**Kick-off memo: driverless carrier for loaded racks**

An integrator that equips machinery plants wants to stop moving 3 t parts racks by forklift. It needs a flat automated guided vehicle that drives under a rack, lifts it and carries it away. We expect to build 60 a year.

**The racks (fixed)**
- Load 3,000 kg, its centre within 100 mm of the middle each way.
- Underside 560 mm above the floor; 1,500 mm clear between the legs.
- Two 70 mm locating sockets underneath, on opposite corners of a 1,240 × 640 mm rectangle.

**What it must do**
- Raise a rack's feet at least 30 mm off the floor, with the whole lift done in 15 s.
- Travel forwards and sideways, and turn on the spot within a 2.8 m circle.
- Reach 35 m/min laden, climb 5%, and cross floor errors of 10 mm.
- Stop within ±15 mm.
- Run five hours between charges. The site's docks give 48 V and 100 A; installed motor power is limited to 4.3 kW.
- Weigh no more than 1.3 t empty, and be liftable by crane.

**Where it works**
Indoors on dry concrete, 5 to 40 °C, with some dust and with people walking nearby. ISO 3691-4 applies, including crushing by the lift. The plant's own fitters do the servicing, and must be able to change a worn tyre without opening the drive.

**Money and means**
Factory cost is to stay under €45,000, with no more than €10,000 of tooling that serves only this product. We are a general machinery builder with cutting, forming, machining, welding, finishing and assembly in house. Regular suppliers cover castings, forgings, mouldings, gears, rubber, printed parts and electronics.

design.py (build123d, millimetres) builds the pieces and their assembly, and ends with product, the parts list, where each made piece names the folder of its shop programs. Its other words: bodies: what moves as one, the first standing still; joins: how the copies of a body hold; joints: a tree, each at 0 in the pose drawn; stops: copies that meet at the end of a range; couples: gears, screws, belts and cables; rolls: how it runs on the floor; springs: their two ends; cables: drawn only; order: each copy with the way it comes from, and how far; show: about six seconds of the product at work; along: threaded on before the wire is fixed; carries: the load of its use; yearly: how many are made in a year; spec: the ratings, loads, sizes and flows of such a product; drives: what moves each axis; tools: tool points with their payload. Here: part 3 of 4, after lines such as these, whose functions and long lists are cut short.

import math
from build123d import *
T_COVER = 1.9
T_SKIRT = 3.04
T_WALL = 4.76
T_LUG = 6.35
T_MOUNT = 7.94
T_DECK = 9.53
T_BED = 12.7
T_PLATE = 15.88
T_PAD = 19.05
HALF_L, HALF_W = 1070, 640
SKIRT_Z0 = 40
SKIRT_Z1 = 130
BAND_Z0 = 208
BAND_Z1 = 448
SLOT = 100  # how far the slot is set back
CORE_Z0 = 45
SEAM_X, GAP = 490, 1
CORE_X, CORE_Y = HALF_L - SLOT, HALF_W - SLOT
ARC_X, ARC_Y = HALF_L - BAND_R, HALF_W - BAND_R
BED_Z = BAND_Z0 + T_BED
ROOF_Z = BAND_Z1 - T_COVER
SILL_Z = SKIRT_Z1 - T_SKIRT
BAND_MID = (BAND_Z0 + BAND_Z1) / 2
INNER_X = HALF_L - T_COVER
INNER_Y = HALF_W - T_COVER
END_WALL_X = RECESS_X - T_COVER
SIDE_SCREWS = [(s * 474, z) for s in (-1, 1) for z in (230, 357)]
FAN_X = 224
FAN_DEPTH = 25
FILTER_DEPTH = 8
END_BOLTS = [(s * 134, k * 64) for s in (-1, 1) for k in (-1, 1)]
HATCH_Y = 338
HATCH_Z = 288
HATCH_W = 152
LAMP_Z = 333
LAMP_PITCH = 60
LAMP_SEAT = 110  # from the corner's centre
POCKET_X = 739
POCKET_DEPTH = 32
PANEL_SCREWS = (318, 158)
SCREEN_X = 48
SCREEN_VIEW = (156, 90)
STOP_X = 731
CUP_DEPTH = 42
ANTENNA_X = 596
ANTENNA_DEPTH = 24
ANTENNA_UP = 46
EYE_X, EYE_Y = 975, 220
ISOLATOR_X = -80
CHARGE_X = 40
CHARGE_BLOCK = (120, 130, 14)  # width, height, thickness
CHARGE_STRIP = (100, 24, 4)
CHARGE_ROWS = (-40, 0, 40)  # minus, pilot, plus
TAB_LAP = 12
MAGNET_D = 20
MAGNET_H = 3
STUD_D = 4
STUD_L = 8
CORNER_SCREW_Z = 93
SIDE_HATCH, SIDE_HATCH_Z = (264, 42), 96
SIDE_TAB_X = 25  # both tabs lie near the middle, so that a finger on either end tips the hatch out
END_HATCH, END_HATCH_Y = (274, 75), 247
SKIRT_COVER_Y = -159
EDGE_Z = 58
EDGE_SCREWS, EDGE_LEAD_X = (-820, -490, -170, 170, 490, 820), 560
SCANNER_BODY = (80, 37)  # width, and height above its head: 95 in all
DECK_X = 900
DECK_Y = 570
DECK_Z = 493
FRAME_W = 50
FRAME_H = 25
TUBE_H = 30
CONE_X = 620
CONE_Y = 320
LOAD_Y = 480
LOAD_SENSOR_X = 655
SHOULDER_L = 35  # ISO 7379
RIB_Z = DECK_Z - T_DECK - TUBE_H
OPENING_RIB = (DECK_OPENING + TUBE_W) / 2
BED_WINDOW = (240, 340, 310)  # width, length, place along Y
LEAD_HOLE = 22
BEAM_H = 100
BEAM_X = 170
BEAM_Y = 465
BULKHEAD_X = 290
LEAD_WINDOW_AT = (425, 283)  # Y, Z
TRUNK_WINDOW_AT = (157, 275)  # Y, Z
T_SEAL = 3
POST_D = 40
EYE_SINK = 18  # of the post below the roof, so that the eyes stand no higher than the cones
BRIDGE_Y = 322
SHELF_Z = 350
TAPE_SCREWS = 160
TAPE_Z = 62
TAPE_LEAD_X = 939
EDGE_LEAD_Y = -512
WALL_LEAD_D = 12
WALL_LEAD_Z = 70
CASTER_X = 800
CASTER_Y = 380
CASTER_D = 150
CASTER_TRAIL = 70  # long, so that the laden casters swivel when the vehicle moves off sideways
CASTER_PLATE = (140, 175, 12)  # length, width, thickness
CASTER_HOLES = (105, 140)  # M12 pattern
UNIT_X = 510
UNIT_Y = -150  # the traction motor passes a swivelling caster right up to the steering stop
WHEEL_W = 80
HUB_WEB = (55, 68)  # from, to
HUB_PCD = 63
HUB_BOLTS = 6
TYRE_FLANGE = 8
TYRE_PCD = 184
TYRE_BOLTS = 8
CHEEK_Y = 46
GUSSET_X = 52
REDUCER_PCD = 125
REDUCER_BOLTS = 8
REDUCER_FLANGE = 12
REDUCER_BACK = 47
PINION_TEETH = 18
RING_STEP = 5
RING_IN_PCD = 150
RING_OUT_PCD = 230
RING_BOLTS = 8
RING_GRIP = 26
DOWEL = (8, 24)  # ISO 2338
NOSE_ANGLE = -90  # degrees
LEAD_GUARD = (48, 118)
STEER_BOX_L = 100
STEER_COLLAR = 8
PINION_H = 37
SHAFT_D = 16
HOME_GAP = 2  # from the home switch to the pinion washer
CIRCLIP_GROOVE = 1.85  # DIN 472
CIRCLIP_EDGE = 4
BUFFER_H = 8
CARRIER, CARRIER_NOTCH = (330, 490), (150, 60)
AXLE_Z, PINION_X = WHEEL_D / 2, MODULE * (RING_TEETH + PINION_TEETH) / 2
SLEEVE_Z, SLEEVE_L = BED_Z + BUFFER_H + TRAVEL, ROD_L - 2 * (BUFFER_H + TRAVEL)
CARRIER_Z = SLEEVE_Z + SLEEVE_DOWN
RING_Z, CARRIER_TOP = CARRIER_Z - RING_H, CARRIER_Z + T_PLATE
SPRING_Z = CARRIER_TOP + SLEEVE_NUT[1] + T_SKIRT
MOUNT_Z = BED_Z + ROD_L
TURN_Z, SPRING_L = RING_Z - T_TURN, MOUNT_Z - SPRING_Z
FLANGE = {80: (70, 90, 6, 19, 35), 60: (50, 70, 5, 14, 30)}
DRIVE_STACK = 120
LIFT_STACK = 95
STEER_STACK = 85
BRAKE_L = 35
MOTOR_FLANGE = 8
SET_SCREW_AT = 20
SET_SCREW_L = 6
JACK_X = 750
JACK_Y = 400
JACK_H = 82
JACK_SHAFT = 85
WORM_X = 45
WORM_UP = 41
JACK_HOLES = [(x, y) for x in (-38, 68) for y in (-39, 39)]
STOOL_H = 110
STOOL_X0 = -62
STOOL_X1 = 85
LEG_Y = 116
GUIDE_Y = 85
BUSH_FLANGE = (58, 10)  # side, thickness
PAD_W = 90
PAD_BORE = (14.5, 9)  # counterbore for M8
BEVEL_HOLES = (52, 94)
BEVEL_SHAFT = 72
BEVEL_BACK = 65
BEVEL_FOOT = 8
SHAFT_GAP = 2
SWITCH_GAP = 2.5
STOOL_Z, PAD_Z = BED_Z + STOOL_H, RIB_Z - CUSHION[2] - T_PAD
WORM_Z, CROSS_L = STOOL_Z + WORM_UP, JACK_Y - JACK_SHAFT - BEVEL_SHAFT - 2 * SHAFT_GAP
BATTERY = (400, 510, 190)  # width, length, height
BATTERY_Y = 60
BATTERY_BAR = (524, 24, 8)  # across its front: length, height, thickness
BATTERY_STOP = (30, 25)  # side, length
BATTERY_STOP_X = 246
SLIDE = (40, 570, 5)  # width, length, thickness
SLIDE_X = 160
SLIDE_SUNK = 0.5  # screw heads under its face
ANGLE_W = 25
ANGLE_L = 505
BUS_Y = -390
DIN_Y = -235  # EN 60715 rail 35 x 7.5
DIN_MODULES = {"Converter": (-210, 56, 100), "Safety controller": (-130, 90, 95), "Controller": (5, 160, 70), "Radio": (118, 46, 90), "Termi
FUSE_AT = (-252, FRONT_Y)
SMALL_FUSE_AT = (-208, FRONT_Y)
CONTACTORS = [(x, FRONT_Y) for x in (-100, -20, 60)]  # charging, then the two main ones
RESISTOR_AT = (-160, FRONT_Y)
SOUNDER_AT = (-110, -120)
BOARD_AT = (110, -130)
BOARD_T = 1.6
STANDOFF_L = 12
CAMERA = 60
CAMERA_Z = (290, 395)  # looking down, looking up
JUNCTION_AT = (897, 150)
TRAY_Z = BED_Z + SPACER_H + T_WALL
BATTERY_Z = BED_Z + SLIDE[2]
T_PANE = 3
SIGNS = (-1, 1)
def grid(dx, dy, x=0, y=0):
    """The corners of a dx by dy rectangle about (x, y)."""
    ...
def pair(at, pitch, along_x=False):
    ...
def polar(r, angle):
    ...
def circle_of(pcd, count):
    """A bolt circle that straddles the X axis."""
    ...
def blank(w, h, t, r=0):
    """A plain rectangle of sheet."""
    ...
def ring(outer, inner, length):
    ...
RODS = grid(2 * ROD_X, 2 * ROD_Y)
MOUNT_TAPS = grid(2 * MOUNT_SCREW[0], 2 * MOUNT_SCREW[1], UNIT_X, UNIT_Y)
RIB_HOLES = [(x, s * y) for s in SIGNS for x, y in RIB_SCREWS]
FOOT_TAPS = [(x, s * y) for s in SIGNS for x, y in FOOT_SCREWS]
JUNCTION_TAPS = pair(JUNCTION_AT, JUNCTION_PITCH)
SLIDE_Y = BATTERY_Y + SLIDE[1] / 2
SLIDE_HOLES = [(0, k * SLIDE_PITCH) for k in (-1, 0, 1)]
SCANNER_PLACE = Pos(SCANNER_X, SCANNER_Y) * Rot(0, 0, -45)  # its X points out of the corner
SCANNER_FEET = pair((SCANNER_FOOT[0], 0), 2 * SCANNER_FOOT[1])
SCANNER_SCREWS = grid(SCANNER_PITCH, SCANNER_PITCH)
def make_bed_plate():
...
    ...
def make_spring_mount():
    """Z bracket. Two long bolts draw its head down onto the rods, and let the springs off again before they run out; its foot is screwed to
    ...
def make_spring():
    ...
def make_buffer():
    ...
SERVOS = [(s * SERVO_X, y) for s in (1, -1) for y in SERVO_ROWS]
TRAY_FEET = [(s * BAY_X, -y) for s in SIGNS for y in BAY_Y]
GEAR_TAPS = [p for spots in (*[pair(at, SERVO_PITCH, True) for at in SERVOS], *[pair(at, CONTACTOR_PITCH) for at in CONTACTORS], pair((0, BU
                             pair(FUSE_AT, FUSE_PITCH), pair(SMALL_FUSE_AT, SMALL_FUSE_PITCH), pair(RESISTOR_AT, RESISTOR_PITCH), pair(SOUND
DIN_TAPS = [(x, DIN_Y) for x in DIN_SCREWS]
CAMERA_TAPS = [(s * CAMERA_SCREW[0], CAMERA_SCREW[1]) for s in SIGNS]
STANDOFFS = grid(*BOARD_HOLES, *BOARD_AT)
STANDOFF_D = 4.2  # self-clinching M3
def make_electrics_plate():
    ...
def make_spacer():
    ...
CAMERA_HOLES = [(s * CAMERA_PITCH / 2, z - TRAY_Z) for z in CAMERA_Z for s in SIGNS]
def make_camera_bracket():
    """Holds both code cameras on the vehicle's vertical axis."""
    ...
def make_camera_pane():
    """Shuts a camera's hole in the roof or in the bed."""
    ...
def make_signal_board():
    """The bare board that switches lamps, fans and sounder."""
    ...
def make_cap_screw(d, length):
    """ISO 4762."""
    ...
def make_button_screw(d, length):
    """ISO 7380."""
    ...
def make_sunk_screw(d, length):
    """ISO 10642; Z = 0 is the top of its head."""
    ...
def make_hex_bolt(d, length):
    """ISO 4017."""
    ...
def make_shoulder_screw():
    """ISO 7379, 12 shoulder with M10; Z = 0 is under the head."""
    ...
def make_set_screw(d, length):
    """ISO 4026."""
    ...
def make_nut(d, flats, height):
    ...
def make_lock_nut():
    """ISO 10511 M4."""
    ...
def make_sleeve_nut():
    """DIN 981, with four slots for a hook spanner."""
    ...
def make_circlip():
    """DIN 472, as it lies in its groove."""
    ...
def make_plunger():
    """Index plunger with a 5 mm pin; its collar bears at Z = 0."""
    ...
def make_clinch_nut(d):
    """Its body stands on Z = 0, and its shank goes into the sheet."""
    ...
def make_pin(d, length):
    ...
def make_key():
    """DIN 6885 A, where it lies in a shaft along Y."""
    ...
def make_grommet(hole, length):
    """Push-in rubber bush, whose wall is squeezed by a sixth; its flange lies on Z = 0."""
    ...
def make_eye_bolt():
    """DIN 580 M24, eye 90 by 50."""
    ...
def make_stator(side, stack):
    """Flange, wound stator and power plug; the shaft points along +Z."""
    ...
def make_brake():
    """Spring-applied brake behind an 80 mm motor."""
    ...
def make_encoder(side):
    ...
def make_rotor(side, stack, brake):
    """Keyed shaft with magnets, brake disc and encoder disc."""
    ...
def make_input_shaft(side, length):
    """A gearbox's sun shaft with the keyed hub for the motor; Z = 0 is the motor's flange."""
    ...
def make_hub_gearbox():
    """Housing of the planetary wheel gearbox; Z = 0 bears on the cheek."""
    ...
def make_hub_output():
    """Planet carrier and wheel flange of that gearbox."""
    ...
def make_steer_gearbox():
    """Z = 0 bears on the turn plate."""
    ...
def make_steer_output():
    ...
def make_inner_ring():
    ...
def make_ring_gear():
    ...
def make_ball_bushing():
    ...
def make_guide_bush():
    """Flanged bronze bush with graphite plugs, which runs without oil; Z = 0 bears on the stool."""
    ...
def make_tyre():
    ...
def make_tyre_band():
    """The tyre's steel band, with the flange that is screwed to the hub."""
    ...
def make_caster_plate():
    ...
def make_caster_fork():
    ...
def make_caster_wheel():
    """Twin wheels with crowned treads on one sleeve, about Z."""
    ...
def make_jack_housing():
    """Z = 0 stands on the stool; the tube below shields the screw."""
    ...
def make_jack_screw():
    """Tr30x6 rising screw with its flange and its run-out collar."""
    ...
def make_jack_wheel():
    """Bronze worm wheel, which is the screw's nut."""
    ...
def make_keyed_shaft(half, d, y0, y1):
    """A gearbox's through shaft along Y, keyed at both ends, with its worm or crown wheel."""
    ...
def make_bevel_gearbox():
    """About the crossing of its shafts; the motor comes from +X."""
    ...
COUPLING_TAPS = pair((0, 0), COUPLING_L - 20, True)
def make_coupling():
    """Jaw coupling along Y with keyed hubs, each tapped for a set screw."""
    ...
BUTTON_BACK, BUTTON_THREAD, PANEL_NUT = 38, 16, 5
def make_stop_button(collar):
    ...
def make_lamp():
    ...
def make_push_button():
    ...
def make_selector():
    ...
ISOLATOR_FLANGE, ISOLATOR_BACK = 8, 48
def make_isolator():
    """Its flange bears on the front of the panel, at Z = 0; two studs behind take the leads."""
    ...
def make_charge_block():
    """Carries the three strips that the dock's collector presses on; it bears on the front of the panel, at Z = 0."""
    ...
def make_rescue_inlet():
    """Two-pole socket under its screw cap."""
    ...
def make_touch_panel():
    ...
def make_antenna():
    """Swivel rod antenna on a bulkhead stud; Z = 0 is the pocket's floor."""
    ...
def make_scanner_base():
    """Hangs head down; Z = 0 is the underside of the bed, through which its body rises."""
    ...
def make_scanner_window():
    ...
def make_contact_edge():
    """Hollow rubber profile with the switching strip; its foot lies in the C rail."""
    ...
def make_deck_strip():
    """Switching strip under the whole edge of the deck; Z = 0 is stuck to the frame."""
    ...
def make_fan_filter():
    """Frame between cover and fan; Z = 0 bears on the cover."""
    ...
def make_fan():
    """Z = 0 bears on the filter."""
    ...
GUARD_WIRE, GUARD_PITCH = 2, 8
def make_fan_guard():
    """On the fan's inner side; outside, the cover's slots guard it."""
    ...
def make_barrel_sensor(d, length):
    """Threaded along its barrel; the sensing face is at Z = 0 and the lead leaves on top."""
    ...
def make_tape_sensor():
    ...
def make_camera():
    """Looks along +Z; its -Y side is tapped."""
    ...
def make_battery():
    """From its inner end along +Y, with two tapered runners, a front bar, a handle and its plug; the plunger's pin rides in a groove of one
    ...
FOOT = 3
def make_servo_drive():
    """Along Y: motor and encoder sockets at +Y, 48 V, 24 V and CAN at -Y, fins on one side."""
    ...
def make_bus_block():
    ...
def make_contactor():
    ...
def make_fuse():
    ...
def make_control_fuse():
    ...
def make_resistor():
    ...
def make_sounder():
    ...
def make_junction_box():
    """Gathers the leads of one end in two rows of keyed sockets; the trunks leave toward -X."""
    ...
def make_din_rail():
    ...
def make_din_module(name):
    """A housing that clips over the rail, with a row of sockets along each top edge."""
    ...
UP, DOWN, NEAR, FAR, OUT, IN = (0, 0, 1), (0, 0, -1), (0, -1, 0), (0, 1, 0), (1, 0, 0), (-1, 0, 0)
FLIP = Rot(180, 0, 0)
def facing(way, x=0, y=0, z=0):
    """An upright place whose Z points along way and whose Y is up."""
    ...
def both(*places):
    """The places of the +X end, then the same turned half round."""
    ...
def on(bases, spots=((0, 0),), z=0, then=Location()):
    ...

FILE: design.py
def tabs(hatches, width):
    return [hatch * Rot(0, 0, turn) * Pos(width / 2 - TAB_LAP, 0, 0) for hatch in hatches for turn in (0, 180)]


def set_screws(motors, side):
    return on(motors, then=facing(NEAR, 0, 0.01 - FLANGE[side][3] / 2 - SET_SCREW_L, SET_SCREW_AT))


HERE, BEDS = [Location()], both(Location())
UNITS = both(Pos(UNIT_X, UNIT_Y, 0))
HUB_BOXES = on(UNITS, then=facing(NEAR, 0, CHEEK_Y + T_PAD, AXLE_Z))
HUBS = on(UNITS, then=facing(NEAR, 0, WHEEL_W / 2, AXLE_Z))
STEER_BOXES = on(UNITS, [NOSE], TURN_Z, Rot(0, 0, NOSE_ANGLE + 180))
PINIONS = on(STEER_BOXES, then=Rot(0, 0, 180 / PINION_TEETH))
JACKS = both(*[Pos(JACK_X, s * JACK_Y, STOOL_Z) for s in SIGNS])
BEVELS = both(Pos(JACK_X + WORM_X, 0, WORM_Z))
PADS = on(JACKS, z=PAD_Z - STOOL_Z)
DRIVE_MOTORS, STEER_MOTORS = on(HUB_BOXES, z=-REDUCER_BACK), on(STEER_BOXES, z=-STEER_BOX_L)
LIFT_MOTORS = on(BEVELS, then=facing(IN, BEVEL_BACK))
CROSS_SHAFTS = on(BEVELS, [(0, s * (BEVEL_SHAFT + SHAFT_GAP + CROSS_L / 2)) for s in SIGNS])
COUPLINGS = on(CROSS_SHAFTS, pair((0, 0), CROSS_L + SHAFT_GAP))
BRACKETS = on(JACKS[1::2], then=facing(IN, STOOL_X0, -GUIDE_Y, -T_PLATE / 2))
FLAGS = on(PADS[1::2], then=facing(OUT, -PAD_W / 2, -GUIDE_Y, T_PAD / 2))
SLEEVES = on(UNITS, RODS, SLEEVE_Z)
SLEEVE_ENDS = [sleeve * end for sleeve in SLEEVES for end in (FLIP, Pos(0, 0, SLEEVE_L))]
SCANNERS = both(Pos(0, 0, BAND_Z0) * SCANNER_PLACE)
BATTERY_RAILS = [Pos(0, BATTERY_Y + ANGLE_L / 2) * place for place in both(Pos(BATTERY_RAIL_X, 0, BED_Z + ANGLE_W) * Rot(0, 180, 0))]
BATTERY_STOPS = [facing(FAR, s * BATTERY_STOP_X, BATTERY_Y + BATTERY[1], BED_Z + BATTERY_STOP[0] / 2) for s in SIGNS]
SLIDES = on(HERE, pair((0, SLIDE_Y), 2 * SLIDE_X, True), BED_Z)
NEAR_SEALS = both(facing(IN, BULKHEAD_X, -LEAD_WINDOW_AT[0], LEAD_WINDOW_AT[1]))
FAR_SEALS = both(facing(OUT, BULKHEAD_X - T_SEAL, *LEAD_WINDOW_AT))
CASTERS = [Pos(a * CASTER_X, b * CASTER_Y, 0) for a in (1, -1) for b in SIGNS]
SKIRT_CORNERS = both(Pos(HALF_L, -HALF_W, SKIRT_Z0) * Rot(0, 0, -90), Pos(HALF_L, HALF_W, SKIRT_Z0))
SKIRT_COVERS = both(Pos(HALF_L, SKIRT_COVER_Y, SKIRT_Z1))
SKIRT_COVER_SCREWS = [base * p for base in SKIRT_COVERS for p in (*[facing(OUT, 0, y, z) for y, z in SKIRT_COVER_FACE], *[Pos(x, y, 0) for x, y in SKIRT_COVER_LID])]
EDGES = both(facing(NEAR, 0, -HALF_W, EDGE_Z))
SIDE_HATCHES = both(facing(NEAR, 0, T_SKIRT - HALF_W, SIDE_HATCH_Z))
END_HATCHES = both(facing(OUT, HALF_L - T_SKIRT, END_HATCH_Y, SKIRT_Z0 + (END_HATCH[1] - GAP) / 2))
HATCHES = both(*[facing(OUT, INNER_X, s * HATCH_Y, HATCH_Z) for s in SIGNS])
SIDE_TABS = on(SIDE_HATCHES, pair((0, TAB_LAP - SIDE_HATCH[1] / 2), 2 * SIDE_TAB_X, True), then=Rot(0, 0, -90))
BAND_TABS, SKIRT_TABS = tabs(HATCHES, HATCH_W), SIDE_TABS + tabs(END_HATCHES, END_HATCH[0])
LAMP_PLATES = both(*[Pos(ARC_X, s * ARC_Y, LAMP_Z) * facing((*polar(1, s * 45), 0), *polar(LAMP_SEAT, s * 45)) for s in SIGNS])
RIBS = both(Pos(ARC_X, -ARC_Y) * FLIP, Pos(ARC_X, ARC_Y))
POCKETS = both(facing(NEAR, POCKET_X, POCKET_DEPTH - HALF_W, BAND_MID))
CUPS = both(facing(FAR, STOP_X, HALF_W - CUP_DEPTH, BAND_MID))
ANTENNAS = both(facing(FAR, ANTENNA_X, HALF_W, BAND_MID))
SIDE_COVERS = both(facing(NEAR, 0, -INNER_Y, BAND_MID))
FANS = on(SIDE_COVERS, pair((0, 0), 2 * FAN_X, True), -FILTER_DEPTH)
END_PANELS = both(facing(OUT, END_WALL_X, 0, BAND_MID))
TAPES = both(facing(OUT, CORE_X, 0, TAPE_Z))
TRAY = [Pos(0, 0, TRAY_Z)]
TUBE_Z, BOARD_Z, LOAD_Z = RIB_Z + TUBE_H / 2, TRAY_Z - T_WALL + STANDOFF_L, BAND_Z1 + 20
FRAME_Z = DECK_Z - T_DECK - FRAME_H
HOME_Z = TURN_Z + STEER_COLLAR + PINION_H + T_WALL + HOME_GAP
ACROSS = Rot(0, 0, 90)
SENSOR_L, NUT_12, NUT_18 = 50, 6, 9
LUG_IN, LUG_UP = -T_SKIRT - T_LUG / 2, CORNER_SCREW_Z - SKIRT_Z0

PLACES = {
    "Bed plate": on(BEDS, z=BAND_Z0),
    "Core side": both(facing(NEAR, 0, T_WALL - CORE_Y, CORE_Z0)),
    "Core end": both(Pos(CORE_X, 0, CORE_Z0)),
    "Side beam": both(Pos(0, -BEAM_Y, BAND_Z0 - BEAM_H / 2)),
    "Cross beam": both(Pos(BEAM_X, 0, BAND_Z0 - BEAM_H / 2) * ACROSS),
    "Bay floor": both(Pos(0, BED_WINDOW[2], BED_Z)),
    "Bulkhead": both(facing(OUT, BULKHEAD_X, 0, BED_Z)),
    "Motor seal": [NEAR_SEALS[0], FAR_SEALS[1]],
    "Power seal": NEAR_SEALS[1:],
    "Blank seal": FAR_SEALS[:1],
    "Trunk seal": both(facing(OUT, BULKHEAD_X - T_SEAL, *TRUNK_WINDOW_AT)),
    "Left post": both(Pos(-SEAM_X, POST_D / 2 - INNER_Y, BED_Z)),
    "Right post": both(Pos(SEAM_X, POST_D / 2 - INNER_Y, BED_Z)),
    "Side rail": both(Pos(0, -INNER_Y, ROOF_Z) * Rot(0, 180, 0)),
    "End wall": on(END_PANELS, z=-T_BED),
    "Eye post": on(BEDS, pair((EYE_X, 0), 2 * EYE_Y), BED_Z),
    "Stool leg": [jack * facing((0, s, 0), (STOOL_X0 + STOOL_X1) / 2, s * LEG_Y, -(STOOL_H + T_PLATE) / 2) for jack in JACKS for s in SIGNS],
    "Stool top": on(JACKS, z=-T_PLATE),
    "Pedestal": on(BEVELS, z=-WORM_UP - STOOL_H / 2),
    "Lead bridge": on(BEDS, pair((JUNCTION_AT[0], 0), 2 * BRIDGE_Y), BED_Z),
    "Lead shelf": both(Pos(BULKHEAD_X + T_WALL, 0, SHELF_Z)),
    "Battery rail": BATTERY_RAILS,
    "Battery stop": BATTERY_STOPS,
    "Side sill": both(Pos(0, SLOT / 2 - HALF_W, SILL_Z)),
    "Side skirt": both(facing(NEAR, 0, T_SKIRT - HALF_W, SKIRT_Z0)),
    "End skirt": both(Pos(HALF_L, 0, SKIRT_Z1)),
    "Skirt backing": SKIRT_COVERS,
    "Skirt cover": SKIRT_COVERS,
    "Skirt cover screw": SKIRT_COVER_SCREWS,
    "Skirt cover nut": on(SKIRT_COVER_SCREWS, z=-2 * T_SKIRT, then=FLIP),
    "Skirt lug": [base * p for base in SKIRT_CORNERS for p in (facing(NEAR, -CORNER_LEG, LUG_IN, LUG_UP), facing(OUT, LUG_IN, -CORNER_LEG, LUG_UP))],
    "Skirt corner": SKIRT_CORNERS,
    "Skirt corner top": on(SKIRT_CORNERS, z=SILL_Z - SKIRT_Z0),

    "Skirt corner screw": [base * p for base in SKIRT_CORNERS for a, z in CORNER_HOLES for p in (facing(FAR, a, 0, z), facing(OUT, 0, a, z))],
    "Side hatch": SIDE_HATCHES,
    "End hatch": END_HATCHES,
    "Hatch stud": on(END_HATCHES, HATCH_STUDS, T_SKIRT, FLIP),
    "Skirt tab": SKIRT_TABS,
    "Hatch tab": BAND_TABS,
    "Magnet": on(BAND_TABS + SKIRT_TABS, z=-MAGNET_H),
    "Edge rail": EDGES,
    "Edge screw": on(EDGES, [(x, 0) for x in EDGE_SCREWS], EDGE_WALL),
    "Edge nut": on(EDGES, [(x, 0) for x in EDGE_SCREWS], -T_SKIRT, FLIP),
    "Contact edge": EDGES,
    "Scanner bracket": on(SCANNERS, z=T_BED),
    "Scanner bracket screw": on(SCANNERS, SCANNER_FEET, T_BED + T_SKIRT),
    "Scanner base": SCANNERS,
    "Scanner window": SCANNERS,
    "Scanner screw": on(SCANNERS, SCANNER_SCREWS, SCANNER_BODY[1] + T_SKIRT),
    "Skirt grommet": both(facing(FAR, EDGE_LEAD_X, T_SKIRT - HALF_W, EDGE_Z)),
    "Wall grommet": both(facing(FAR, EDGE_LEAD_X, T_WALL - CORE_Y, WALL_LEAD_Z), facing(IN, CORE_X - T_WALL, 0, TAPE_Z)),
    "Bed grommet": on(BEDS, [(TAPE_LEAD_X, 0), (EDGE_LEAD_X, EDGE_LEAD_Y)], BED_Z),
    "Tape sensor": TAPES,
    "Tape screw": on(TAPES, pair((0, 0), TAPE_SCREWS, True), -T_WALL, FLIP),

    "Panel corner": both(Pos(ARC_X, -ARC_Y, BAND_Z0)),
    "Stop corner": both(Pos(ARC_X, ARC_Y, BAND_Z0)),
    "Corner rib": [Pos(0, 0, ROOF_Z - T_LUG / 2) * place for place in RIBS],
    "Foot rib": [Pos(0, 0, BED_Z + T_SKIRT / 2) * place for place in RIBS],
    "Rib screw": on(BEDS, FOOT_TAPS, BED_Z + T_SKIRT),
    "Lamp plate": LAMP_PLATES,
    "Corner stop": on(LAMP_PLATES, [(0, LAMP_PITCH / 2)]),
    "Corner lamp": on(LAMP_PLATES, [(0, -LAMP_PITCH / 2)]),
    "Corner nut": on(LAMP_PLATES, pair((0, 0), LAMP_PITCH), -T_WALL, FLIP),
    "Hatch": HATCHES,
    "Panel pocket": POCKETS,
    "Control panel": POCKETS[:1],
    "Service panel": POCKETS[1:],
    "Panel screw": on(POCKETS, grid(*PANEL_SCREWS), T_COVER),
    "Panel nut": on(POCKETS, grid(*PANEL_SCREWS), -T_COVER, FLIP),
    "Selector": on(POCKETS[:1], BUTTONS[:2], T_COVER),
    "Push button": on(POCKETS[:1], BUTTONS[2:], T_COVER),
    "Button nut": on(POCKETS[:1], BUTTONS, 0, FLIP) + on(POCKETS[1:], RESCUE_HOLES, 0, FLIP),
    "Touch panel": on(POCKETS[:1], [(SCREEN_X, 0)], T_COVER),
    "Display": on(POCKETS[:1], [(SCREEN_X, 0)], T_COVER + 3),
    "Isolator": on(POCKETS[1:], [(ISOLATOR_X, 0)], T_COVER),
    "Isolator screw": on(POCKETS[1:], ISOLATOR_SCREWS, T_COVER + ISOLATOR_FLANGE),
    "Isolator nut": on(POCKETS[1:], ISOLATOR_SCREWS, 0, FLIP),
    "Charge block": on(POCKETS[1:], [(CHARGE_X, 0)], T_COVER),
    "Charge strip": on(POCKETS[1:], [(CHARGE_X, y) for y in CHARGE_ROWS], T_COVER + CHARGE_BLOCK[2] - CHARGE_STRIP[2]),
    "Charge screw": on(POCKETS[1:], CHARGE_SCREWS, 0, FLIP),
    "Rescue inlet": on(POCKETS[1:], RESCUE_HOLES[:1], T_COVER),
    "Release key": on(POCKETS[1:], RESCUE_HOLES[1:], T_COVER),
    "Stop cup": CUPS,
    "Side stop": CUPS,
    "Side stop nut": on(CUPS, z=-T_COVER, then=FLIP),
    "Antenna pocket": ANTENNAS,
    "Antenna": on(ANTENNAS, [(0, ANTENNA_UP)], ANTENNA_WALL - ANTENNA_DEPTH),
    "Antenna nut": on(ANTENNAS, [(0, ANTENNA_UP)], -ANTENNA_DEPTH, FLIP),
    "Side cover": SIDE_COVERS,
    "Side screw": on(SIDE_COVERS, [(x, z - BAND_MID) for x, z in SIDE_SCREWS], T_COVER),
    "Fan filter": on(FANS, z=FILTER_DEPTH),
    "Fan": FANS,
    "Fan screw": on(SIDE_COVERS, FAN_SCREWS, T_COVER),
    "Fan guard": on(FANS, z=-FAN_DEPTH),
    "Fan nut": on(SIDE_COVERS, FAN_SCREWS, -FILTER_DEPTH - FAN_DEPTH - GUARD_WIRE, FLIP),
    "End panel": END_PANELS,
    "End bolt": on(END_PANELS, END_BOLTS, T_COVER),
    "Middle roof": on(HERE, z=ROOF_Z),
    "End roof": on(BEDS, z=ROOF_Z),
    "Roof screw": on(BEDS, RIB_HOLES, BAND_Z1) + on(HERE, ROOF_HOLES, BAND_Z1),
    "Deck rest": both(Pos(BULKHEAD_X + T_WALL / 2, 0, BAND_Z1)),
    "Load sensor": on(BEDS, [(LOAD_SENSOR_X, LOAD_Y)], LOAD_Z, FLIP),
    "Load sensor nut": both(Pos(LOAD_SENSOR_X, LOAD_Y, BAND_Z1), Pos(LOAD_SENSOR_X, LOAD_Y, ROOF_Z) * FLIP),
    "Eye bolt": on(BEDS, pair((EYE_X, 0), 2 * EYE_Y), ROOF_Z - EYE_SINK),

    "Deck plate": on(HERE, z=DECK_Z - T_DECK),
    "Deck side": both(Pos(0, DECK_Y - FRAME_W / 2, FRAME_Z + FRAME_H / 2)),
    "Deck end": both(Pos(FRAME_W / 2 - DECK_X, 0, FRAME_Z + FRAME_H / 2) * ACROSS),
    "Deck strip": on(HERE, z=FRAME_Z),
    "Deck beam": both(Pos(JACK_X, 0, TUBE_Z) * ACROSS),
    "Deck rib": both(Pos(0, OPENING_RIB, TUBE_Z), Pos(0, JACK_Y, TUBE_Z)),
    "Deck stay": both(Pos(OPENING_RIB, 0, TUBE_Z) * ACROSS),
    "Deck screw": on(HERE, DECK_SCREWS, PAD_Z + T_PAD + SHOULDER_L),
    "Cone": on(BEDS, [(CONE_X, CONE_Y)], DECK_Z),
    "Cone washer": on(BEDS, [(CONE_X, CONE_Y)], DECK_Z - T_DECK, FLIP),
    "Cone screw": on(BEDS, [(CONE_X, CONE_Y)], DECK_Z - T_DECK - T_WALL, FLIP),
    "Lift pad": PADS,
    "Deck cushion": on(PADS, z=T_PAD),
    "Pad screw": on(PADS, PAD_SCREWS, T_PAD - PAD_BORE[1]),
    "Guide rod": on(UNITS, RODS, BED_Z) + on(PADS, GUIDES, 0, FLIP),
    "Guide bush": on(JACKS, GUIDES),
    "Bush screw": on(JACKS, BUSH_TAPS, BUSH_FLANGE[1]),
    "Rod screw": on(UNITS, RODS, BAND_Z0, FLIP) + on(PADS, GUIDES, T_PAD),
    "Jack housing": JACKS,
    "Jack screw": JACKS,
    "Jack wheel": JACKS,
    "Jack worm": on(JACKS, [(WORM_X, 0)], WORM_UP),
    "Jack bolt": on(JACKS, JACK_HOLES, JACK_H),
    "Bevel gearbox": BEVELS,
    "Bevel output": BEVELS,
    "Bevel input": LIFT_MOTORS,
    "Bevel screw": on(BEVELS, grid(*BEVEL_HOLES), BEVEL_FOOT - WORM_UP),
    "Cross shaft": CROSS_SHAFTS,
    "Key": on(CROSS_SHAFTS, pair((0, 0), CROSS_L - 2 * KEY_AT)),
    "Coupling": COUPLINGS,
    "Coupling screw": [base * facing(OUT, SHAFT_D / 2 + 8, y) for base in COUPLINGS for y, _ in COUPLING_TAPS],
    "Lift stator": LIFT_MOTORS,
    "Lift rotor": LIFT_MOTORS,
    "Lift brake": on(LIFT_MOTORS, z=-LIFT_STACK),
    "Lift encoder": on(LIFT_MOTORS, z=-LIFT_STACK - BRAKE_L),
    "Lift motor screw": on(LIFT_MOTORS, circle_of(FLANGE[80][1], 4), -MOTOR_FLANGE, FLIP),
    "Lift set screw": set_screws(LIFT_MOTORS, 80),
    "Lift flag": FLAGS,
    "Flag screw": on(FLAGS, FLAG_HOLES, -T_SKIRT, FLIP),
    "Switch bracket": BRACKETS,
    "Bracket screw": on(BRACKETS, BRACKET_HOLES, T_SKIRT),
    "End switch": on(BRACKETS, SWITCHES, STOOL_X0 + PAD_W / 2 + T_SKIRT + SWITCH_GAP),
    "End switch nut": [base * p for base in on(BRACKETS, SWITCHES) for p in (FLIP, Pos(0, 0, T_SKIRT))],

    "Caster plate": CASTERS,
    "Caster fork": CASTERS,
    "Caster wheel": on(CASTERS, then=facing(NEAR, -CASTER_TRAIL, 0, CASTER_D / 2)),
    "Caster screw": on(CASTERS, grid(*CASTER_HOLES), BAND_Z0 - CASTER_PLATE[2], FLIP),
    "Buffer": on(UNITS, RODS, BED_Z) + on(UNITS, RODS, MOUNT_Z - BUFFER_H),
    "Guide sleeve": SLEEVES,
    "Ball bushing": on(SLEEVE_ENDS, z=-BUSHING_DEPTH),
    "Circlip": on(SLEEVE_ENDS, z=-CIRCLIP_EDGE - CIRCLIP_GROOVE),
    "Sleeve nut": on(UNITS, RODS, CARRIER_TOP),
    "Spring shim": on(UNITS, RODS, SPRING_Z - T_SKIRT),
    "Spring": on(UNITS, RODS, SPRING_Z),
    "Spring mount": [unit * Pos(0, 0, BED_Z) * Rot(0, 0, turn) for unit in UNITS for turn in (0, 180)],
    "Draw bolt": on(UNITS, RODS, MOUNT_Z + T_MOUNT),
    "Mount screw": on(BEDS, MOUNT_TAPS, BED_Z + T_MOUNT),
    "Carrier": on(UNITS, z=CARRIER_Z),
    "Stop post": on(UNITS, STOP_POSTS, CARRIER_Z, FLIP),
    "Stop screw": on(UNITS, STOP_POSTS, CARRIER_TOP),
    "Loop tray": on(UNITS, z=CARRIER_Z),
    "Tray screw": [unit * facing((s, 0, 0), s * (CARRIER[0] / 2 + T_COVER), y, CARRIER_Z + z) for unit in UNITS for s in SIGNS for y, z in LOOP_TAPS],
    "Home switch": on(UNITS, [NOSE], HOME_Z),
    "Home switch nut": on(UNITS, [NOSE], CARRIER_TOP),
    "Ring gear": on(UNITS, z=RING_Z),
    "Inner ring": on(UNITS, z=RING_Z),
    "Ring gear screw": on(UNITS, circle_of(RING_OUT_PCD, RING_BOLTS), CARRIER_TOP),
    "Inner ring screw": on(UNITS, circle_of(RING_IN_PCD, RING_BOLTS), RING_Z + RING_GRIP),
    "Lead relief": on(UNITS, z=CARRIER_Z - RING_STEP - BUFFER_H),
    "Turn plate": on(UNITS, z=TURN_Z),
    "Ring dowel": on(UNITS, DOWELS, TURN_Z),
    "Lead guard": on(UNITS, [(0, CHEEK_Y - GAP - LEAD_GUARD[1] / 2)], TURN_Z - T_COVER),
    "Cheek": on(UNITS, then=facing(FAR, 0, CHEEK_Y, AXLE_Z)),
    "Gusset": on(UNITS, pair((0, CHEEK_Y + T_PAD), 2 * GUSSET_X, True), TURN_Z, facing(OUT)),
    "Hub gearbox": HUB_BOXES,
    "Hub output": HUB_BOXES,
    "Hub input": DRIVE_MOTORS,
    "Hub gearbox screw": on(HUB_BOXES, circle_of(REDUCER_PCD, REDUCER_BOLTS), -REDUCER_FLANGE, FLIP),
    "Drive stator": DRIVE_MOTORS,
    "Drive rotor": DRIVE_MOTORS,
    "Drive brake": on(DRIVE_MOTORS, z=-DRIVE_STACK),
    "Drive encoder": on(DRIVE_MOTORS, z=-DRIVE_STACK - BRAKE_L),
    "Drive motor screw": on(DRIVE_MOTORS, circle_of(FLANGE[80][1], 4), -MOTOR_FLANGE, FLIP),
    "Drive set screw": set_screws(DRIVE_MOTORS, 80),
    "Wheel hub": HUBS,
    "Tyre": HUBS,
    "Tyre band": HUBS,
    "Tyre screw": on(HUBS, circle_of(TYRE_PCD, TYRE_BOLTS), HUB_WEB[1] + TYRE_FLANGE),
    "Wheel screw": on(HUBS, circle_of(HUB_PCD, HUB_BOLTS), HUB_WEB[1]),
    "Steer gearbox": STEER_BOXES,
    "Steer output": PINIONS,
    "Steer input": STEER_MOTORS,
    "Steer gearbox screw": on(UNITS, STEER_SCREWS, RING_Z),
    "Steer stator": STEER_MOTORS,
    "Steer rotor": STEER_MOTORS,
    "Steer encoder": on(STEER_MOTORS, z=-STEER_STACK),
    "Steer motor screw": on(STEER_MOTORS, circle_of(FLANGE[60][1], 4), -MOTOR_FLANGE, FLIP),
    "Steer set screw": set_screws(STEER_MOTORS, 60),
    "Pinion": on(PINIONS, z=STEER_COLLAR),
    "Pinion washer": on(PINIONS, z=STEER_COLLAR + PINION_H),
    "Pinion screw": on(PINIONS, z=STEER_COLLAR + PINION_H + T_WALL),

    "Battery slide": SLIDES,
    "Slide screw": on(SLIDES, SLIDE_HOLES, SLIDE[2] - SLIDE_SUNK),
    "Battery": [Pos(0, BATTERY_Y, BATTERY_Z)],
    "Battery screw": on(BATTERY_STOPS, z=BATTERY_BAR[2]),
    "Plunger": on(BATTERY_RAILS[:1], [PLUNGER_AT], 0, FLIP),
    "Junction box": on(BEDS, [JUNCTION_AT], BED_Z),
    "Junction screw": on(BEDS, JUNCTION_TAPS, BED_Z + FOOT),
    "Spacer": on(HERE, TRAY_FEET, BED_Z),
    "Electrics plate": TRAY,
    "Plate screw": on(TRAY, TRAY_FEET),
    "Servo drive": [Pos(x, y, TRAY_Z) * Rot(0, 0, -math.copysign(90, x)) for x, y in SERVOS],
    "Bus block": on(TRAY, [(0, BUS_Y)]),
    "Contactor": on(TRAY, CONTACTORS),
    "Fuse": on(TRAY, [FUSE_AT]),
    "Control fuse": on(TRAY, [SMALL_FUSE_AT]),
    "Precharge resistor": on(TRAY, [RESISTOR_AT]),
    "Sounder": on(TRAY, [SOUNDER_AT]),
    "Gear screw": on(TRAY, GEAR_TAPS, FOOT),
    "DIN rail": on(TRAY, [(0, DIN_Y)]),
    "DIN screw": on(TRAY, DIN_TAPS, 1),
    **{name: on(TRAY, [(x, DIN_Y)]) for name, (x, _, _) in DIN_MODULES.items()},
    "Standoff": on(TRAY, STANDOFFS, -T_WALL),
    "Signal board": on(HERE, [BOARD_AT], BOARD_Z),
    "Board screw": on(HERE, STANDOFFS, BOARD_Z + BOARD_T),
    "Camera pane": [Pos(0, 0, z) for z in (BED_Z, ROOF_Z - T_PANE)],
    "Camera bracket": TRAY,
    "Camera": [Pos(0, 0, CAMERA_Z[0]) * Rot(0, 180, 0), Pos(0, 0, CAMERA_Z[1])],
    "Camera screw": [facing(NEAR, x, -CAMERA / 2 - T_SKIRT, TRAY_Z + z) for x, z in CAMERA_HOLES] + on(TRAY, CAMERA_TAPS, T_SKIRT),
}

# Screws that have no lock nut are set with medium threadlocker
CAP, BUTTON, SUNK, HEX, GRUB = "ISO4762", "ISO7380", "ISO10642", "ISO4017", "ISO4026"
SCREWS = {
    "Skirt cover screw": (BUTTON, 5, 10), "Skirt corner screw": (BUTTON, 6, 10), "Edge screw": (BUTTON, 4, 8), "Scanner screw": (BUTTON, 5, 12),
    "Tape screw": (CAP, 5, 12), "Rib screw": (BUTTON, 5, 12), "Panel screw": (BUTTON, 4, 8), "Charge screw": (BUTTON, 4, 10), "Side screw": (BUTTON, 5, 8),
    "Fan screw": (BUTTON, 4, 45), "End bolt": (CAP, 12, 16), "Roof screw": (BUTTON, 5, 8), "Stop screw": (CAP, 10, 30), "Cone screw": (CAP, 10, 20),
    "Pad screw": (CAP, 8, 20), "Rod screw": (SUNK, 10, 30), "Jack bolt": (CAP, 8, 100), "Bevel screw": (CAP, 6, 16), "Lift motor screw": (CAP, 6, 20),
    "Flag screw": (BUTTON, 5, 12), "Bracket screw": (BUTTON, 5, 12), "Caster screw": (CAP, 12, 25), "Mount screw": (CAP, 10, 20),
    "Ring gear screw": (CAP, 10, 30), "Inner ring screw": (CAP, 8, 40), "Hub gearbox screw": (CAP, 8, 30), "Drive motor screw": (CAP, 6, 20),
    "Wheel screw": (CAP, 10, 30), "Steer gearbox screw": (BUTTON, 5, 25), "Steer motor screw": (CAP, 5, 20), "Pinion screw": (SUNK, 5, 16),
    "Battery screw": (CAP, 8, 25), "Plate screw": (CAP, 8, 25), "Gear screw": (BUTTON, 4, 8), "DIN screw": (BUTTON, 4, 6), "Board screw": (BUTTON, 3, 6),
    "Camera screw": (BUTTON, 4, 10), "Tyre screw": (BUTTON, 6, 20), "Junction screw": (BUTTON, 5, 12), "Coupling screw": (GRUB, 5, 8),
    "Scanner bracket screw": (BUTTON, 5, 12), "Bush screw": (CAP, 6, 25), "Draw bolt": (HEX, 10, 60), "Tray screw": (BUTTON, 5, 12), "Slide screw": (SUNK, 5, 16),
    "Isolator screw": (BUTTON, 4, 16), **{f"{motor} set screw": (GRUB, 5, SET_SCREW_L) for motor in ("Drive", "Steer", "Lift")},
}


def placed(name, piece=None):
    """All copies of a piece; a screw is drawn from its line in SCREWS."""
    if piece is None:
        kind, d, length = SCREWS[name]
        piece = {CAP: make_cap_screw, BUTTON: make_button_screw, SUNK: make_sunk_screw, HEX: make_hex_bolt, GRUB: make_set_screw}[kind](d, length)
    return [place * piece for place in PLACES[name]]


if __name__ == "__main__":
    assembly = Compound(children=[
        *placed("Bed plate", make_bed_plate()),  # Bed plate
        *placed("Core side", make_core_side()),  # Core side
        *placed("Core end", make_core_end()),  # Core end
        *placed("Side beam", make_side_beam()),  # Side beam
        *placed("Cross beam", make_cross_beam()),  # Cross beam
        *placed("Bay floor", make_bay_floor()),  # Bay floor
        *placed("Bulkhead", make_bulkhead()),  # Bulkhead
        *placed("Motor seal", make_motor_seal()),  # Motor seal
        *placed("Power seal", make_power_seal()),  # Power seal
        *placed("Blank seal", make_blank_seal()),  # Blank seal
        *placed("Trunk seal", make_trunk_seal()),  # Trunk seal
        *placed("Left post", make_left_post()),  # Left post
        *placed("Right post", make_right_post()),  # Right post
        *placed("Side rail", make_side_rail()),  # Side rail
        *placed("End wall", make_end_wall()),  # End wall
        *placed("Eye post", make_eye_post()),  # Eye post
        *placed("Stool leg", make_stool_leg()),  # Stool leg
        *placed("Stool top", make_stool_top()),  # Stool top
        *placed("Pedestal", make_pedestal()),  # Pedestal
        *placed("Lead bridge", make_lead_bridge()),  # Lead bridge
        *placed("Lead shelf", make_lead_shelf()),  # Lead shelf
        *placed("Battery rail", make_battery_rail()),  # Battery rail
        *placed("Battery stop", make_battery_stop()),  # Battery stop
        *placed("Side sill", make_side_sill()),  # Side sill
        *placed("Side skirt", make_side_skirt()),  # Side skirt
        *placed("End skirt", make_end_skirt()),  # End skirt
        *placed("Skirt backing", make_skirt_backing()),  # Skirt backing
        *placed("Skirt cover", make_skirt_cover()),  # Skirt cover
        *placed("Skirt cover screw"),  # Skirt cover screw
        *placed("Skirt cover nut", make_clinch_nut(5)),  # Skirt cover nut
        *placed("Skirt lug", make_skirt_lug()),  # Skirt lug
        *placed("Skirt corner", make_skirt_corner()),  # Skirt corner
        *placed("Skirt corner top", make_skirt_corner_top()),  # Skirt corner top
        *placed("Skirt corner screw"),  # Skirt corner screw
        *placed("Side hatch", make_side_hatch()),  # Side hatch
        *placed("End hatch", make_end_hatch()),  # End hatch
        *placed("Hatch stud", make_pin(STUD_D, STUD_L)),  # Hatch stud
        *placed("Skirt tab", make_hatch_tab()),  # Skirt tab
        *placed("Hatch tab", make_hatch_tab()),  # Hatch tab
        *placed("Magnet", make_pin(MAGNET_D, MAGNET_H)),  # Magnet
        *placed("Edge rail", make_edge_rail()),  # Edge rail
        *placed("Edge screw"),  # Edge screw
        *placed("Edge nut", make_clinch_nut(4)),  # Edge nut
        *placed("Contact edge", make_contact_edge()),  # Contact edge
        *placed("Scanner bracket", make_scanner_bracket()),  # Scanner bracket
        *placed("Scanner bracket screw"),  # Scanner bracket screw
        *placed("Scanner base", make_scanner_base()),  # Scanner base
        *placed("Scanner window", make_scanner_window()),  # Scanner window
        *placed("Scanner screw"),  # Scanner screw
        *placed("Skirt grommet", make_grommet(WALL_LEAD_D, T_SKIRT)),  # Skirt grommet
        *placed("Wall grommet", make_grommet(WALL_LEAD_D, T_WALL)),  # Wall grommet
        *placed("Bed grommet", make_grommet(LEAD_HOLE, T_BED)),  # Bed grommet
        *placed("Tape sensor", make_tape_sensor()),  # Tape sensor
        *placed("Tape screw"),  # Tape screw
        *placed("Panel corner", make_panel_corner()),  # Panel corner
        *placed("Stop corner", make_stop_corner()),  # Stop corner
        *placed("Corner rib", make_corner_rib()),  # Corner rib
        *placed("Foot rib", make_foot_rib()),  # Foot rib
        *placed("Rib screw"),  # Rib screw
        *placed("Lamp plate", make_lamp_plate()),  # Lamp plate
        *placed("Corner stop", make_stop_button(58)),  # Corner stop
        *placed("Corner lamp", make_lamp()),  # Corner lamp
        *placed("Corner nut", make_nut(22, 27, PANEL_NUT)),  # Corner nut
        *placed("Hatch", make_hatch()),  # Hatch
        *placed("Panel pocket", make_panel_pocket()),  # Panel pocket
        *placed("Control panel", make_control_panel()),  # Control panel
        *placed("Service panel", make_service_panel()),  # Service panel
        *placed("Panel screw"),  # Panel screw
        *placed("Panel nut", make_clinch_nut(4)),  # Panel nut
        *placed("Selector", make_selector()),  # Selector
        *placed("Push button", make_push_button()),  # Push button
        *placed("Button nut", make_nut(22, 27, PANEL_NUT)),  # Button nut
        *placed("Touch panel", make_touch_panel()),  # Touch panel
        *placed("Display", blank(*SCREEN_VIEW, 2)),  # Display
        *placed("Isolator", make_isolator()),  # Isolator
        *placed("Isolator screw"),  # Isolator screw
        *placed("Isolator nut", make_lock_nut()),  # Isolator nut
        *placed("Charge block", make_charge_block()),  # Charge block
        *placed("Charge strip", blank(*CHARGE_STRIP, 3)),  # Charge strip
        *placed("Charge screw"),  # Charge screw
        *placed("Rescue inlet", make_rescue_inlet()),  # Rescue inlet
        *placed("Release key", make_selector()),  # Release key
        *placed("Stop cup", make_stop_cup()),  # Stop cup
        *placed("Side stop", make_stop_button(30)),  # Side stop
        *placed("Side stop nut", make_nut(22, 27, PANEL_NUT)),  # Side stop nut
        *placed("Antenna pocket", make_antenna_pocket()),  # Antenna pocket
        *placed("Antenna", make_antenna()),  # Antenna
        *placed("Antenna nut", make_nut(12, 18, NUT_12)),  # Antenna nut
        *placed("Side cover", make_side_cover()),  # Side cover
        *placed("Side screw"),  # Side screw
        *placed("Fan filter", make_fan_filter()),  # Fan filter
        *placed("Fan", make_fan()),  # Fan
        *placed("Fan screw"),  # Fan screw
        *placed("Fan guard", make_fan_guard()),  # Fan guard
        *placed("Fan nut", make_lock_nut()),  # Fan nut
        *placed("End panel", make_end_panel()),  # End panel
        *placed("End bolt"),  # End bolt
        *placed("Middle roof", make_middle_roof()),  # Middle roof
        *placed("End roof", make_end_roof()),  # End roof
        *placed("Roof screw"),  # Roof screw
        *placed("Deck rest", make_deck_rest()),  # Deck rest
        *placed("Load sensor", make_barrel_sensor(18, SENSOR_L)),  # Load sensor
        *placed("Load sensor nut", make_nut(18, 24, NUT_18)),  # Load sensor nut
        *placed("Eye bolt", make_eye_bolt()),  # Eye bolt
        *placed("Deck plate", make_deck_plate()),  # Deck plate
        *placed("Deck side", make_deck_side()),  # Deck side
        *placed("Deck end", make_deck_end()),  # Deck end
        *placed("Deck strip", make_deck_strip()),  # Deck strip
        *placed("Deck beam", make_deck_beam()),  # Deck beam
        *placed("Deck rib", make_deck_rib()),  # Deck rib
        *placed("Deck stay", make_deck_stay()),  # Deck stay
        *placed("Deck screw", make_shoulder_screw()),  # Deck screw
        *placed("Cone", make_cone()),  # Cone
        *placed("Cone washer", make_cone_washer()),  # Cone washer
        *placed("Cone screw"),  # Cone screw
        *placed("Lift pad", make_lift_pad()),  # Lift pad
        *placed("Deck cushion", make_deck_cushion()),  # Deck cushion
        *placed("Pad screw"),  # Pad screw
        *placed("Guide rod", make_guide_rod()),  # Guide rod
        *placed("Guide bush", make_guide_bush()),  # Guide bush
        *placed("Bush screw"),  # Bush screw
        *placed("Rod screw"),  # Rod screw
        *placed("Jack housing", make_jack_housing()),  # Jack housing
        *placed("Jack screw", make_jack_screw()),  # Jack screw
        *placed("Jack wheel", make_jack_wheel()),  # Jack wheel

        *placed("Jack worm", make_keyed_shaft(JACK_SHAFT, 28, -25.8, 25.8)),  # Jack worm
        *placed("Jack bolt"),  # Jack bolt
        *placed("Bevel gearbox", make_bevel_gearbox()),  # Bevel gearbox
        *placed("Bevel output", make_keyed_shaft(BEVEL_SHAFT, 44, -25.8, -7)),  # Bevel output
        *placed("Bevel input", make_input_shaft(80, BEVEL_BACK - 9)),  # Bevel input
        *placed("Bevel screw"),  # Bevel screw
        *placed("Cross shaft", make_cross_shaft()),  # Cross shaft
        *placed("Key", make_key()),  # Key
        *placed("Coupling", make_coupling()),  # Coupling
        *placed("Coupling screw"),  # Coupling screw
        *placed("Lift stator", make_stator(80, LIFT_STACK)),  # Lift stator
        *placed("Lift rotor", make_rotor(80, LIFT_STACK, True)),  # Lift rotor
        *placed("Lift brake", make_brake()),  # Lift brake
        *placed("Lift encoder", make_encoder(80)),  # Lift encoder
        *placed("Lift motor screw"),  # Lift motor screw
        *placed("Lift set screw"),  # Lift set screw
        *placed("Lift flag", make_lift_flag()),  # Lift flag
        *placed("Flag screw"),  # Flag screw
        *placed("Switch bracket", make_switch_bracket()),  # Switch bracket
        *placed("Bracket screw"),  # Bracket screw
        *placed("End switch", make_barrel_sensor(12, SENSOR_L)),  # End switch
        *placed("End switch nut", make_nut(12, 18, NUT_12)),  # End switch nut
        *placed("Caster plate", make_caster_plate()),  # Caster plate
        *placed("Caster fork", make_caster_fork()),  # Caster fork
        *placed("Caster wheel", make_caster_wheel()),  # Caster wheel
        *placed("Caster screw"),  # Caster screw
        *placed("Buffer", make_buffer()),  # Buffer
        *placed("Guide sleeve", make_guide_sleeve()),  # Guide sleeve
        *placed("Ball bushing", make_ball_bushing()),  # Ball bushing
        *placed("Circlip", make_circlip()),  # Circlip
        *placed("Sleeve nut", make_sleeve_nut()),  # Sleeve nut
        *placed("Spring shim", make_spring_shim()),  # Spring shim
        *placed("Spring", make_spring()),  # Spring
        *placed("Spring mount", make_spring_mount()),  # Spring mount
        *placed("Draw bolt"),  # Draw bolt
        *placed("Mount screw"),  # Mount screw
        *placed("Carrier", make_carrier()),  # Carrier
        *placed("Stop post", make_stop_post()),  # Stop post
        *placed("Stop screw"),  # Stop screw
        *placed("Loop tray", make_loop_tray()),  # Loop tray
        *placed("Tray screw"),  # Tray screw
        *placed("Home switch", make_barrel_sensor(12, SENSOR_L)),  # Home switch
        *placed("Home switch nut", make_nut(12, 18, NUT_12)),  # Home switch nut
        *placed("Ring gear", make_ring_gear()),  # Ring gear
        *placed("Inner ring", make_inner_ring()),  # Inner ring
        *placed("Ring gear screw"),  # Ring gear screw
        *placed("Inner ring screw"),  # Inner ring screw
        *placed("Lead relief", make_lead_relief()),  # Lead relief
        *placed("Turn plate", make_turn_plate()),  # Turn plate
        *placed("Ring dowel", make_pin(*DOWEL)),  # Ring dowel
        *placed("Lead guard", make_lead_guard()),  # Lead guard
        *placed("Cheek", make_cheek()),  # Cheek
        *placed("Gusset", make_gusset()),  # Gusset
        *placed("Hub gearbox", make_hub_gearbox()),  # Hub gearbox
        *placed("Hub output", make_hub_output()),  # Hub output
        *placed("Hub input", make_input_shaft(80, REDUCER_BACK + 31)),  # Hub input
        *placed("Hub gearbox screw"),  # Hub gearbox screw
        *placed("Drive stator", make_stator(80, DRIVE_STACK)),  # Drive stator
        *placed("Drive rotor", make_rotor(80, DRIVE_STACK, True)),  # Drive rotor
        *placed("Drive brake", make_brake()),  # Drive brake
        *placed("Drive encoder", make_encoder(80)),  # Drive encoder
        *placed("Drive motor screw"),  # Drive motor screw
        *placed("Drive set screw"),  # Drive set screw
        *placed("Wheel hub", make_wheel_hub()),  # Wheel hub
        *placed("Tyre", make_tyre()),  # Tyre
        *placed("Tyre band", make_tyre_band()),  # Tyre band
        *placed("Tyre screw"),  # Tyre screw
        *placed("Wheel screw"),  # Wheel screw
        *placed("Steer gearbox", make_steer_gearbox()),  # Steer gearbox
        *placed("Steer output", make_steer_output()),  # Steer output
        *placed("Steer input", make_input_shaft(60, STEER_BOX_L - 31)),  # Steer input
        *placed("Steer gearbox screw"),  # Steer gearbox screw
        *placed("Steer stator", make_stator(60, STEER_STACK)),  # Steer stator
        *placed("Steer rotor", make_rotor(60, STEER_STACK, False)),  # Steer rotor
        *placed("Steer encoder", make_encoder(60)),  # Steer encoder
        *placed("Steer motor screw"),  # Steer motor screw
        *placed("Steer set screw"),  # Steer set screw
        *placed("Pinion", make_pinion()),  # Pinion
        *placed("Pinion washer", make_pinion_washer()),  # Pinion washer
        *placed("Pinion screw"),  # Pinion screw
        *placed("Battery slide", make_battery_slide()),  # Battery slide
        *placed("Slide screw"),  # Slide screw
        *placed("Battery", make_battery()),  # Battery
        *placed("Battery screw"),  # Battery screw
        *placed("Plunger", make_plunger()),  # Plunger
        *placed("Junction box", make_junction_box()),  # Junction box
        *placed("Junction screw"),  # Junction screw
        *placed("Spacer", make_spacer()),  # Spacer
        *placed("Electrics plate", make_electrics_plate()),  # Electrics plate
        *placed("Plate screw"),  # Plate screw
        *placed("Servo drive", make_servo_drive()),  # Servo drive
        *placed("Bus block", make_bus_block()),  # Bus block
        *placed("Contactor", make_contactor()),  # Contactor
        *placed("Fuse", make_fuse()),  # Fuse
        *placed("Control fuse", make_control_fuse()),  # Control fuse
        *placed("Precharge resistor", make_resistor()),  # Precharge resistor
        *placed("Sounder", make_sounder()),  # Sounder
        *placed("Gear screw"),  # Gear screw
        *placed("DIN rail", make_din_rail()),  # DIN rail
        *placed("DIN screw"),  # DIN screw
        *placed("Converter", make_din_module("Converter")),  # Converter
        *placed("Safety controller", make_din_module("Safety controller")),  # Safety controller
        *placed("Controller", make_din_module("Controller")),  # Controller
        *placed("Radio", make_din_module("Radio")),  # Radio
        *placed("Terminals", make_din_module("Terminals")),  # Terminals
        *placed("Standoff", ring(STANDOFF_D, 3, STANDOFF_L)),  # Standoff
        *placed("Signal board", make_signal_board()),  # Signal board
        *placed("Board screw"),  # Board screw
        *placed("Camera pane", make_camera_pane()),  # Camera pane
        *placed("Camera bracket", make_camera_bracket()),  # Camera bracket
        *placed("Camera", make_camera()),  # Camera
        *placed("Camera screw"),  # Camera screw
    ])


# ---------------------------------------------------------------- the product

def copies(name, k=0, n=1):
    """The names of a piece's copies, or of the k-th of n equal shares of them."""
    count = len(PLACES[name])
    return [f"{name}-{i + 1}" for i in range(k * count // n, (k + 1) * count // n)]


def share(k, n, *names):
    return [c for name in names for c in copies(name, k, n)]


def place_of(copy):
    name, _, number = copy.rpartition("-")
    return PLACES[name][int(number) - 1]


def point(place, *local):
    return [round(v, 3) for v in (place * Pos(*local or (0, 0, 0))).position]


def way_of(place, way=UP):
    return [round(v, 6) + 0 for v in (place * Pos(*way)).position - place.position]


def joined(how, a, b):
    """Joins each copy of the longer list to its counterpart in the shorter."""
    a, b = [copies(v) if isinstance(v, str) else v for v in (a, b)]
    n = max(len(a), len(b))
    return [[a[i * len(a) // n], b[i * len(b) // n], how] for i in range(n)]


def welded(a, b):
    return joined("weld", a, b)


def welded_to_both(a, b):
    return [[x, y, "weld"] for x in copies(a) for y in copies(b)]


def put(names, way=UP, travel=250):
    """One step: these copies, or these groups, come from that way."""
    return [{"put": copies(names) if isinstance(names, str) else names, "from": list(way), "travel": travel}]


def fit(names, way=UP, travel=60):
    """Copies that each come from that way of their own; one step for each direction."""
    ways = {}
    for copy in copies(names) if isinstance(names, str) else names:
        ways.setdefault(tuple(way_of(place_of(copy), way)), []).append(copy)
    return [step for way, names in ways.items() for step in put(names, way, travel)]


def group(name, first, steps, way, travel=250):
    """Builds a sub-assembly on the bench, then puts it in."""
    return [{"group": name, "steps": [{"put": first}, *steps]}, *put(["@" + name], way, travel)]


def turned_for(end, way):
    return way_of(BEDS[end], way)


def steer_drive_steps(e):
    of = lambda *names: share(e, 2, *names)
    far, near = turned_for(e, FAR), turned_for(e, NEAR)
    return [
        *put(of("Cheek"), DOWN), *put(of("Gusset"), DOWN), *put(of("Lead guard"), DOWN), *fit(of("Ring dowel")),
        *put(of("Hub gearbox", "Hub output", "Hub input"), far), *fit(of("Hub gearbox screw")),
        *put(of("Drive stator", "Drive rotor", "Drive brake", "Drive encoder"), far), *fit(of("Drive motor screw"), travel=200), *fit(of("Drive set screw"), travel=140),
        *group(f"wheel {e + 1}", of("Wheel hub"), [*fit(of("Tyre", "Tyre band"), travel=120), *fit(of("Tyre screw"))], near), *fit(of("Wheel screw")),
        *put(of("Steer gearbox", "Steer output", "Steer input"), DOWN), *fit(of("Steer gearbox screw")),
        *put(of("Steer stator", "Steer rotor", "Steer encoder"), DOWN), *fit(of("Steer motor screw"), travel=140), *fit(of("Steer set screw")),
        *put(of("Ring gear", "Inner ring")), *fit(of("Inner ring screw")), *fit(of("Lead relief")),
        *fit(of("Pinion")), *fit(of("Pinion washer")), *fit(of("Pinion screw")),
        *group(f"carrier {e + 1}", of("Carrier"), [*fit(of("Stop post")), *fit(of("Stop screw"))], UP),
        *fit(of("Ring gear screw")), *fit(of("Home switch")), *fit(of("Home switch nut")), *put(of("Loop tray")), *fit(of("Tray screw"))]


def lift_line_steps(e):
    of = lambda *names: share(e, 2, *names)
    steps = [*put(of("Lift stator", "Lift rotor", "Lift brake", "Lift encoder"), turned_for(e, OUT)), *fit(of("Lift motor screw"), travel=180), *fit(of("Lift set screw"))]
    for j, way in ((2 * e, turned_for(e, NEAR)), (2 * e + 1, turned_for(e, FAR))):
        inner, outer = copies("Coupling", j, 4)[::1 if j % 2 else -1]
        steps += [*put([inner], way, 80), *group(f"cross shaft {j + 1}", copies("Cross shaft", j, 4), fit(copies("Key", j, 4)), way, 80), *put([outer], way, 80),
                  *put(share(j, 4, "Jack housing", "Jack screw", "Jack wheel", "Jack worm"), way, 80)]
    return [*steps, *fit(of("Coupling screw"), travel=250)]


def lift_head_steps(j):
    flag = [*fit(copies("Lift flag", j // 2, 2), DOWN), *fit(copies("Flag screw", j // 2, 2))] if j % 2 else []
    return [*put(copies("Guide rod", 4 + j, 8), DOWN), *fit(copies("Rod screw", 4 + j, 8)), *flag, *put(copies("Deck cushion", j, 4))]


def corner_cover_steps(c):
    """Corners 0 and 2 carry a panel, 1 and 3 a stop button and an antenna."""
    e, of = c // 2, lambda *names: share(c, 4, *names)
    own = lambda *names: share(e, 2, *names)
    recess = fit(own("Stop cup"), DOWN) if c % 2 else group(f"pocket {e + 1}", own("Panel pocket"), fit(own("Panel nut")), turned_for(e, FAR), 60)
    steps = [*put(of("Foot rib"), DOWN), *recess, *fit(of("Hatch tab"), DOWN), *put(of("Lamp plate")), *put(of("Corner rib")),
             *fit(copies("Magnet", c, 8), DOWN), *fit(of("Hatch")), *fit(of("Corner stop", "Corner lamp")), *fit(of("Corner nut"))]
    if c % 2:
        return [*steps, *fit(own("Side stop")), *fit(own("Side stop nut")), *fit(own("Antenna pocket")), *fit(own("Antenna")), *fit(own("Antenna nut"))]
    if e:
        panel = [*fit("Isolator", travel=80), *fit("Isolator screw"), *fit("Isolator nut"), *fit(share(0, 1, "Charge block", "Charge strip"), travel=80), *fit("Charge screw"),
                 *fit(share(0, 1, "Rescue inlet", "Release key")), *fit(copies("Button nut")[len(BUTTONS):])]
    else:
        panel = [*fit(share(0, 1, "Selector", "Push button")), *fit(copies("Button nut")[:len(BUTTONS)]), *put(share(0, 1, "Touch panel", "Display"), NEAR, 60)]
    return [*steps, *group(f"panel {e + 1}", copies("Service panel" if e else "Control panel"), panel, turned_for(e, NEAR), 120), *fit(own("Panel screw"))]


def slot_steps(names, way):
    """Screws that go in along the scanner slot, then down."""
    return [{"put": names, "path": [[0, 0, 15], [120 * v for v in way]]}]


TOP_BUFFERS = [copies("Buffer", 2 + e, 4)[n] for e in (0, 1) for n in (1, 3, 0, 2)]
SEALS = [["Motor seal-1", "Trunk seal-1", "Blank seal-1"], ["Motor seal-2", "Trunk seal-2", "Power seal-1"]]
FRAME_STEPS = [
    *put(["Bed plate-2"], IN), *put("Cross beam", DOWN), *put("Side beam", DOWN), *put("Core side", DOWN), *put("Core end", DOWN),
    *[step for j in range(4) for step in group(f"stool {j + 1}", copies("Stool top", j, 4), put(copies("Stool leg", j, 4), DOWN), UP)],
    *put("Pedestal"), *put("Eye post"), *put("End wall"), *put("Battery rail"), *put("Battery stop"), *put("Bay floor"),
    *put("Lead bridge"), *put("Bulkhead"), *put("Lead shelf"), *put(share(0, 1, "Left post", "Right post")), *put("Side rail"),
    *[step for e in (0, 1) for step in (
        *group(f"side skirt {e + 1}", copies("Side skirt", e, 2), [
            *fit(copies("Edge nut", e, 2)), *fit(copies("Skirt tab", e, 4), DOWN), *put([f"Skirt lug-{n}" for n in ((2, 7), (3, 6))[e]], turned_for(e, FAR), 60),
            *put(copies("Side sill", e, 2))], turned_for(e, NEAR)),
        *group(f"end skirt {e + 1}", copies("End skirt", e, 2), [
            *fit(copies("Skirt tab", 2 + e, 4), DOWN), *group(f"skirt backing {e + 1}", copies("Skirt backing", e, 2), fit(copies("Skirt cover nut", e, 2), travel=20), DOWN),
            *put([f"Skirt lug-{4 * e + n}" for n in (1, 4)], DOWN)], turned_for(e, OUT)))]]
ELECTRICS_STEPS = [
    *put("Standoff", DOWN, 30), *put(share(0, 1, "Servo drive", "Bus block", "Contactor", "Fuse", "Control fuse", "Precharge resistor", "Sounder", "DIN rail", "Signal board")),
    *fit(share(0, 1, "Gear screw", "DIN screw", "Board screw"), travel=120), *put(share(0, 1, *DIN_MODULES)),
    *group("cameras", copies("Camera bracket"), [*put("Camera", FAR, 80), *fit(copies("Camera screw")[:4])], UP), *fit(copies("Camera screw")[4:])]
DECK_STEPS = [*[step for name in ("Deck beam", "Deck rib", "Deck stay", "Deck side", "Deck end") for step in put(name, DOWN, 80)],
              *put("Deck strip", DOWN, 80), *put("Cone", UP, 60), *fit("Cone washer"), *fit("Cone screw")]

ORDER = [
    {"put": ["Bed plate-1"]}, *FRAME_STEPS,
    *[step for k in range(4) for step in put(share(k, 4, "Caster plate", "Caster fork", "Caster wheel"), DOWN)], *fit("Caster screw", travel=220),
    *put("Scanner bracket"), *fit("Scanner bracket screw", travel=240),
    *[step for e in (0, 1) for step in put(share(e, 2, "Scanner base", "Scanner window"), DOWN)], *fit("Scanner screw"),
    *fit("Bed grommet", travel=240), *[{"put": [c], "path": [way_of(place_of(c), (0, 0, 12)), [0, 0, -60]]} for c in share(0, 1, "Skirt grommet", "Wall grommet")],
    *put("Tape sensor", DOWN, 100), *fit("Tape screw", travel=200),
    *[step for e in (0, 1) for step in put(SEALS[e], turned_for(e, IN), 40)],
    *put(copies("Guide rod", 0, 2)), *fit(copies("Rod screw", 0, 2), travel=220), *put(copies("Buffer", 0, 2)),
    *[step for k in range(8) for step in group(f"guide sleeve {k + 1}", copies("Guide sleeve", k, 8), [*fit(copies("Ball bushing", k, 8), travel=100), *fit(copies("Circlip", k, 8))], UP)],
    *[step for e in (0, 1) for step in group(f"drive unit {e + 1}", copies("Turn plate", e, 2), steer_drive_steps(e), UP, 480)],
